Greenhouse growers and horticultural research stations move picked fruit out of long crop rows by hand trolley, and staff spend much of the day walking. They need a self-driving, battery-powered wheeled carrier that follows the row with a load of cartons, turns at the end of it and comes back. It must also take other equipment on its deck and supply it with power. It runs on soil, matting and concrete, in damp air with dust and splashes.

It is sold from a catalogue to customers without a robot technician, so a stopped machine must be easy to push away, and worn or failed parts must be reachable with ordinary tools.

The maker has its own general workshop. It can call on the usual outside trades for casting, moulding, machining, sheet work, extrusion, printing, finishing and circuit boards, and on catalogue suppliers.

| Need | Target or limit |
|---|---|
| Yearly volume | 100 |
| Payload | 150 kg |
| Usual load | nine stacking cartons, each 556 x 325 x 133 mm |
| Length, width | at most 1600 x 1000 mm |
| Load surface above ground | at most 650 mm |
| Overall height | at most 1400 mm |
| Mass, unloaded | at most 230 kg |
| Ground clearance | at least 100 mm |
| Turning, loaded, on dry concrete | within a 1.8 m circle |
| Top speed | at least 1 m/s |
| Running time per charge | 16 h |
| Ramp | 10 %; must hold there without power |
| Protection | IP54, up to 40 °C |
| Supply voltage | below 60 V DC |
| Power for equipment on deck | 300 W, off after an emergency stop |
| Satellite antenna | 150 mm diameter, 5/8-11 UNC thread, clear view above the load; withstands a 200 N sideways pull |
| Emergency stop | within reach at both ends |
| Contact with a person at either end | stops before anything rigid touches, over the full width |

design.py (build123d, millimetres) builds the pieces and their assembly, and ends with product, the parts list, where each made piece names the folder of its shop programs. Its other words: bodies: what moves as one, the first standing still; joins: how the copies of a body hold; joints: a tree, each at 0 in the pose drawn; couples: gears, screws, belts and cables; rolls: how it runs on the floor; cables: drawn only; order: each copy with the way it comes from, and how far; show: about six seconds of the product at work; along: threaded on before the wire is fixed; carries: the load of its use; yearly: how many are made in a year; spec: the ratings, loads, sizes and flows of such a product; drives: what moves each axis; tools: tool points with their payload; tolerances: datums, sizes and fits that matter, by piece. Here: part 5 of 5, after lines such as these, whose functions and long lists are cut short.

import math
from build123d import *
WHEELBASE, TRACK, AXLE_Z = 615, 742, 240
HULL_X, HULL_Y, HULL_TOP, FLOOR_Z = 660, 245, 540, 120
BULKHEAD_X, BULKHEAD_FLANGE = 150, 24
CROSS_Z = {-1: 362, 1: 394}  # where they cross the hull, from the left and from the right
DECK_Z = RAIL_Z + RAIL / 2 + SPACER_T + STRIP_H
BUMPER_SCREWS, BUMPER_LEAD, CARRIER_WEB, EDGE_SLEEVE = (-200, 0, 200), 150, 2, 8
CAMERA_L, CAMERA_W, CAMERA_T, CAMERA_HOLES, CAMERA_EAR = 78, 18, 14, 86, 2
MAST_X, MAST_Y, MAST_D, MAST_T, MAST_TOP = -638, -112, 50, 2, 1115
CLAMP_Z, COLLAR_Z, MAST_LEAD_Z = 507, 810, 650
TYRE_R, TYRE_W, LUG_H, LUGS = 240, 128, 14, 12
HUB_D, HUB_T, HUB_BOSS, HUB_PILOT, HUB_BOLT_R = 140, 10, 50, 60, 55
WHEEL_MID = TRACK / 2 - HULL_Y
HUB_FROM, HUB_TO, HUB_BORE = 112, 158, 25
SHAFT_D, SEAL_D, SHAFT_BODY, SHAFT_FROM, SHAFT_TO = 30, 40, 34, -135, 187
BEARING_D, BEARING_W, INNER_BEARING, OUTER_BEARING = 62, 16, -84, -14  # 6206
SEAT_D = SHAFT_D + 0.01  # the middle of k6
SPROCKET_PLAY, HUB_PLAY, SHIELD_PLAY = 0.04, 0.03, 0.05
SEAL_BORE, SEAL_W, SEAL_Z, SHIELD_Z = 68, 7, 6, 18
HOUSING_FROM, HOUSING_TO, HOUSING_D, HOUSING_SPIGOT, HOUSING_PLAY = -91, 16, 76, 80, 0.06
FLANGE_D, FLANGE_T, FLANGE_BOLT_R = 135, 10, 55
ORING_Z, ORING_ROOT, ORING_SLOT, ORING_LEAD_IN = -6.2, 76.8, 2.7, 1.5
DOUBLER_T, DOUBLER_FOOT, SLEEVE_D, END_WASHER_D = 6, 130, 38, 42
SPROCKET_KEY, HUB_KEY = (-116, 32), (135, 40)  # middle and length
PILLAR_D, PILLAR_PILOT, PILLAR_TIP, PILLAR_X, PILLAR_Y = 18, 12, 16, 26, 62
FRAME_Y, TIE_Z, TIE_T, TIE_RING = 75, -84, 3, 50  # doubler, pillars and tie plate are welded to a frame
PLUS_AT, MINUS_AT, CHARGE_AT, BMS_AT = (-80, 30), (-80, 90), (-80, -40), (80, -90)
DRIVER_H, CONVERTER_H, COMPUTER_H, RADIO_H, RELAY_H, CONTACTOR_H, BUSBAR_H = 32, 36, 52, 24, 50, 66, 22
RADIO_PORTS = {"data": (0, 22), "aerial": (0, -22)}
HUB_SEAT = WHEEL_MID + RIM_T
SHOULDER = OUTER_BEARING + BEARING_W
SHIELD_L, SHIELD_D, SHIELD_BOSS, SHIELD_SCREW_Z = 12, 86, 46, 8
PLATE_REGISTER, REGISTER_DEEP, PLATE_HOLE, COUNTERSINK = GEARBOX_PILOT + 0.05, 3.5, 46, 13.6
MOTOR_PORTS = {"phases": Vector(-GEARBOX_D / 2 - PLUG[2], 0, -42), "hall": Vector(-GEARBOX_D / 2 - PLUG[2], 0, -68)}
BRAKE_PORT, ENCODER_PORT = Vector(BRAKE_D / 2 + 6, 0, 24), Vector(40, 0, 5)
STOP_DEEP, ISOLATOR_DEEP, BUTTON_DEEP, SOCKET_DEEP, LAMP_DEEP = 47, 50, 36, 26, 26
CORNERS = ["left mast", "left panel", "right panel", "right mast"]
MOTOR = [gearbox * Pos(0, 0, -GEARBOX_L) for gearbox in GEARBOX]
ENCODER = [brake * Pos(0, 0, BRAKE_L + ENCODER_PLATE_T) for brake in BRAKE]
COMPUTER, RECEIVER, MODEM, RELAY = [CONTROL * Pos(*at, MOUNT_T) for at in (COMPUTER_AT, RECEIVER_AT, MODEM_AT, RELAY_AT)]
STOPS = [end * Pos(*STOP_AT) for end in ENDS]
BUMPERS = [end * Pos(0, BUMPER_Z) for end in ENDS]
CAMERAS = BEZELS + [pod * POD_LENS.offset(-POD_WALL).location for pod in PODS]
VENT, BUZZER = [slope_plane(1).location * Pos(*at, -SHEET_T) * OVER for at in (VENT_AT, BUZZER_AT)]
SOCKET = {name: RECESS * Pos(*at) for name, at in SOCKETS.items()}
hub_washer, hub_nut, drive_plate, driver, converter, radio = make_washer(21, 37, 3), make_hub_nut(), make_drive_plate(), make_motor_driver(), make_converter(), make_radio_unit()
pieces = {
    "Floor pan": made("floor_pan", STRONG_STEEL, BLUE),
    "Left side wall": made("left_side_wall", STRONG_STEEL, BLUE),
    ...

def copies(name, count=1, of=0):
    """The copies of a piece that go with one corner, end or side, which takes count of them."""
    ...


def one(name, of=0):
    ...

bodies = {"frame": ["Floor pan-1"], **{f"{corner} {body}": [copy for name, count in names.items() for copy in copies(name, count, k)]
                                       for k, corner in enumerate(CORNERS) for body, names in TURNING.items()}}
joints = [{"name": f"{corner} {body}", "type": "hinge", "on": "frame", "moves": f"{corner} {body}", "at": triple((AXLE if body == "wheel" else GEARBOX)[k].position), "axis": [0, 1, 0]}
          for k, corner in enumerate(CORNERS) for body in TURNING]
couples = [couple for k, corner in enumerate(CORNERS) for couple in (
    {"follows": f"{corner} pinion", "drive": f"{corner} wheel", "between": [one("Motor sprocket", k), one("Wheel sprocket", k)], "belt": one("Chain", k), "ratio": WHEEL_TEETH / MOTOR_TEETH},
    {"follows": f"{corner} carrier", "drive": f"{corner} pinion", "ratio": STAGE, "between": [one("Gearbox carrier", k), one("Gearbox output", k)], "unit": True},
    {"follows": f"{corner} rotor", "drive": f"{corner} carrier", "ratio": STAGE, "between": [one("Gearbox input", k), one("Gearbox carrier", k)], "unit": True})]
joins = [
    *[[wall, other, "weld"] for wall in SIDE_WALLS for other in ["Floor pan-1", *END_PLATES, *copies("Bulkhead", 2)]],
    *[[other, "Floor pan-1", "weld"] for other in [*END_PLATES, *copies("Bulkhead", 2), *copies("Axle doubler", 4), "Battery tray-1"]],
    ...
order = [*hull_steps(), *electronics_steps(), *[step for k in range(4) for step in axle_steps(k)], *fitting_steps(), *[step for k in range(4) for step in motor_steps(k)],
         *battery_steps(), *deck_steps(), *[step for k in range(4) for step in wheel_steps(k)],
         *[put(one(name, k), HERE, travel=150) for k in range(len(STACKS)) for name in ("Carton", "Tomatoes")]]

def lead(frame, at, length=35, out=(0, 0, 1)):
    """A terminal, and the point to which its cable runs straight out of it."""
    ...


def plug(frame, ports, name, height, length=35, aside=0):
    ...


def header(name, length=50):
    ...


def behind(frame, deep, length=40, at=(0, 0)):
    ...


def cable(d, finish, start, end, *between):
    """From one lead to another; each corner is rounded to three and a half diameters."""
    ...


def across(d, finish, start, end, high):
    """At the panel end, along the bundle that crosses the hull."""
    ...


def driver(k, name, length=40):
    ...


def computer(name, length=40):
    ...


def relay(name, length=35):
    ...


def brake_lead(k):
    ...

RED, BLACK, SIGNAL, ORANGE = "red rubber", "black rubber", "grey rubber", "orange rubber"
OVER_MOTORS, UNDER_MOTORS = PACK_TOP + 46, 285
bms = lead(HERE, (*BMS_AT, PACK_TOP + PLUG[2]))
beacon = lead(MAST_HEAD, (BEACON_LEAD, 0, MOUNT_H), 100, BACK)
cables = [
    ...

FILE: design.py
    *[cable(d, finish, lead(frame[k], port, 45, out), driver(end, f"{place} {name}"))
      for k, end, place in ((0, 0, "inner"), (1, 1, "outer"), (2, 1, "inner"), (3, 0, "outer"))
      for name, d, finish, frame, port, out in (("phases", 9, ORANGE, MOTOR, MOTOR_PORTS["phases"], (-1, 0, 0)), ("hall", 5, SIGNAL, MOTOR, MOTOR_PORTS["hall"], (-1, 0, 0)),
                                                ("encoder", 4.5, BLACK, ENCODER, ENCODER_PORT, (1, 0, 0)))],
    *[across(4, BLACK, brake_lead(k), header(f"brake {k + 1}"), UNDER_MOTORS + 5 * k) for k in (1, 2)],
    across(4, SIGNAL, behind(STOPS[1], STOP_DEEP), relay("panel stop"), CROSS_Z[-1] + 5),
    across(4, SIGNAL, behind(BUMPERS[1], EDGE_SLEEVE, at=(BUMPER_LEAD, 0)), relay("panel edge"), CROSS_Z[-1]),
    cable(4, SIGNAL, relay("panel driver"), driver(1, "torque off", 85)),
    cable(4, SIGNAL, relay("panel speed"), driver(1, "speed", 85)),
    cable(4, BLACK, behind(BUZZER, BUTTON_DEEP), header("buzzer", 60)),
    *[cable(4.5, SIGNAL, behind(camera, CAMERA_T, 45), computer(name, 60)) for camera, name in zip(CAMERAS[2:], ("left camera", "right camera"))],
    cable(4.5, SIGNAL, behind(CAMERAS[1], CAMERA_T, 22), computer("panel camera", 45)),
    cable(4, SIGNAL, computer("path clear", 30), relay("path clear", 32)),
    *[cable(4, SIGNAL, plug(unit, RADIO_PORTS, "data", RADIO_H, length + 28), computer(name, length)) for unit, name, length in ((RECEIVER, "receiver", 22), (MODEM, "modem", 30))],
    cable(4, SIGNAL, header("computer", 75), computer("can", 25)),
    cable(5, SIGNAL, header("relay", 85), relay("controller")),
    cable(4, SIGNAL, driver(1, "can out"), bms, (BULKHEAD_X + 18, BMS_AT[1], UNDER_MOTORS), (BULKHEAD_X + 18, BMS_AT[1], bms[1].Z)),
    cable(4, "#d8d8d2 rubber", lead(SOCKET["data"], (0, 0, 24), 25), beacon, (-HULL_X, -30, MAST_LEAD_Z - 80), (MAST_X, -50, MAST_LEAD_Z), (MAST_X, MAST_Y + 7, MAST_LEAD_Z)),
]

WHEELS = [f"{corner} wheel" for corner in CORNERS]
PAYLOAD = 150


def fit(d, z, size, position, ra):
    """A round face on the piece's own axis; its band lies on the size as drawn."""
    return {"at": [0, d / 2, z], "size": size, "position": position, "ra": ra}


SEATS = [z + BEARING_W / 2 for z in (INNER_BEARING, OUTER_BEARING)]
SEAL_MID, GENERAL = SEAL_Z + SEAL_W / 2, "ISO 2768-mK"
tolerances = {
    "Wheel shaft": {"general": GENERAL, "datums": [[SHAFT_D / 2 + 2, 0, SHOULDER], [0, SEAT_D / 2, SEATS[1]]],
                    "features": [*[fit(SEAT_D, z, "js5", 0.02, 0.4) for z in SEATS], fit(SEAL_D, SEAL_MID, "h11", 0.05, 0.4),
                                 fit(SHAFT_D - SPROCKET_PLAY, SPROCKET_KEY[0], "js7", 0.05, 1.6), fit(HUB_BORE - HUB_PLAY, HUB_KEY[0], "js7", 0.05, 1.6),
                                 fit(SHAFT_BODY - SHIELD_PLAY, SHIELD_Z + SHIELD_L / 2, "js8", 0.1, 1.6)]},
    "Bearing housing": {"general": GENERAL, "datums": [[FLANGE_BOLT_R, 0, 0], [0, BEARING_D / 2, SEATS[1]]],
                        "features": [*[fit(BEARING_D, z, "H7", 0.03, 0.8) for z in SEATS], fit(SEAL_BORE, SEAL_MID, "H8", 0.05, 1.6),
                                     fit(HOUSING_SPIGOT - HOUSING_PLAY, -2, "js7", 0.03, 1.6), fit(HOUSING_D - HOUSING_PLAY, TIE_Z - TIE_T / 2, "js7", 0.03, 1.6), fit(ORING_ROOT, ORING_Z, "h9", 0.05, 1.6)]},
    "Axle doubler": {"general": GENERAL, "datums": [[FLANGE_BOLT_R, 0, 0], [0, HOUSING_SPIGOT / 2, -DOUBLER_T / 2]], "features": [fit(HOUSING_SPIGOT, -DOUBLER_T / 2, "H8", 0.03, 1.6)]},
    "Tie plate": {"general": GENERAL, "datums": [[TIE_RING, 0, 0], [0, HOUSING_D / 2, -TIE_T / 2]], "features": [fit(HOUSING_D, -TIE_T / 2, "H8", 0.03, 1.6)]},
    "Hub": {"general": GENERAL, "datums": [[HUB_BOLT_R, 0, HUB_SEAT], [0, HUB_BORE / 2, HUB_KEY[0]]],
            "features": [fit(HUB_BORE, HUB_KEY[0], "H7", 0.03, 1.6), fit(HUB_PILOT, WHEEL_MID, "h9", 0.1, 3.2)]},
    "Mud shield": {"general": GENERAL, "datums": [[SHIELD_BOSS / 2, 0, 0], [0, SHAFT_BODY / 2, SHIELD_L / 2]], "features": [fit(SHAFT_BODY, SHIELD_L / 2, "H8", 0.05, 1.6)]},
    "Motor plate": {"general": GENERAL, "datums": [[0, PILLAR_Y, 0], [0, PLATE_REGISTER / 2, REGISTER_DEEP / 2]], "features": [fit(PLATE_REGISTER, REGISTER_DEEP / 2, "H8", 0.1, 1.6)]},
}

product = {
    "name": "Four-wheel skid-steer greenhouse carrier robot",
    "yearly": 100,
    "pieces": pieces,
    "bodies": bodies,
    "joins": joins,
    "joints": joints,
    "couples": couples,
    # 1.91 N m and 3000 rpm at the motor, 63.3:1, 85 % efficient; the drivers limit the peak to what the gearbox's 2 kN radial load allows.
    # Turning on the spot with the payload takes 134 N m a wheel for each unit of tyre grip: 94 at 0.7, 134 at 1.0
    "drives": [{"joint": wheel, "by": [one("Motor stator", k), one("Motor rotor", k)], "rated": 102, "peak": 150, "speed": 284, "brake": True} for k, wheel in enumerate(WHEELS)],
    "rolls": {"along": [1, 0, 0], "wheels": [[wheel, one("Tyre", k)] for k, wheel in enumerate(WHEELS)]},
    "tools": [{"on": "Deck strip-1", "at": [0, 0, DECK_Z], "payload_kg": PAYLOAD}],
    "carries": [{"on": copies("Deck strip", 2), "newtons": round(9.81 * PAYLOAD)}],
    "tolerances": tolerances,
    "cables": cables,
    "order": order,
    "show": [{"move": {"roll": -900}, "seconds": 2.5}, {"light": True, "seconds": 0.5}, {"move": {"roll": 0}, "seconds": 3}],
    "spec": {"size": [1506, TRACK + TYRE_W, None], "grams": 207000, "volts": 51.2, "watts": 195, "run_hours": 16, "ip": 54, "use": "vehicle, outdoor"},
}
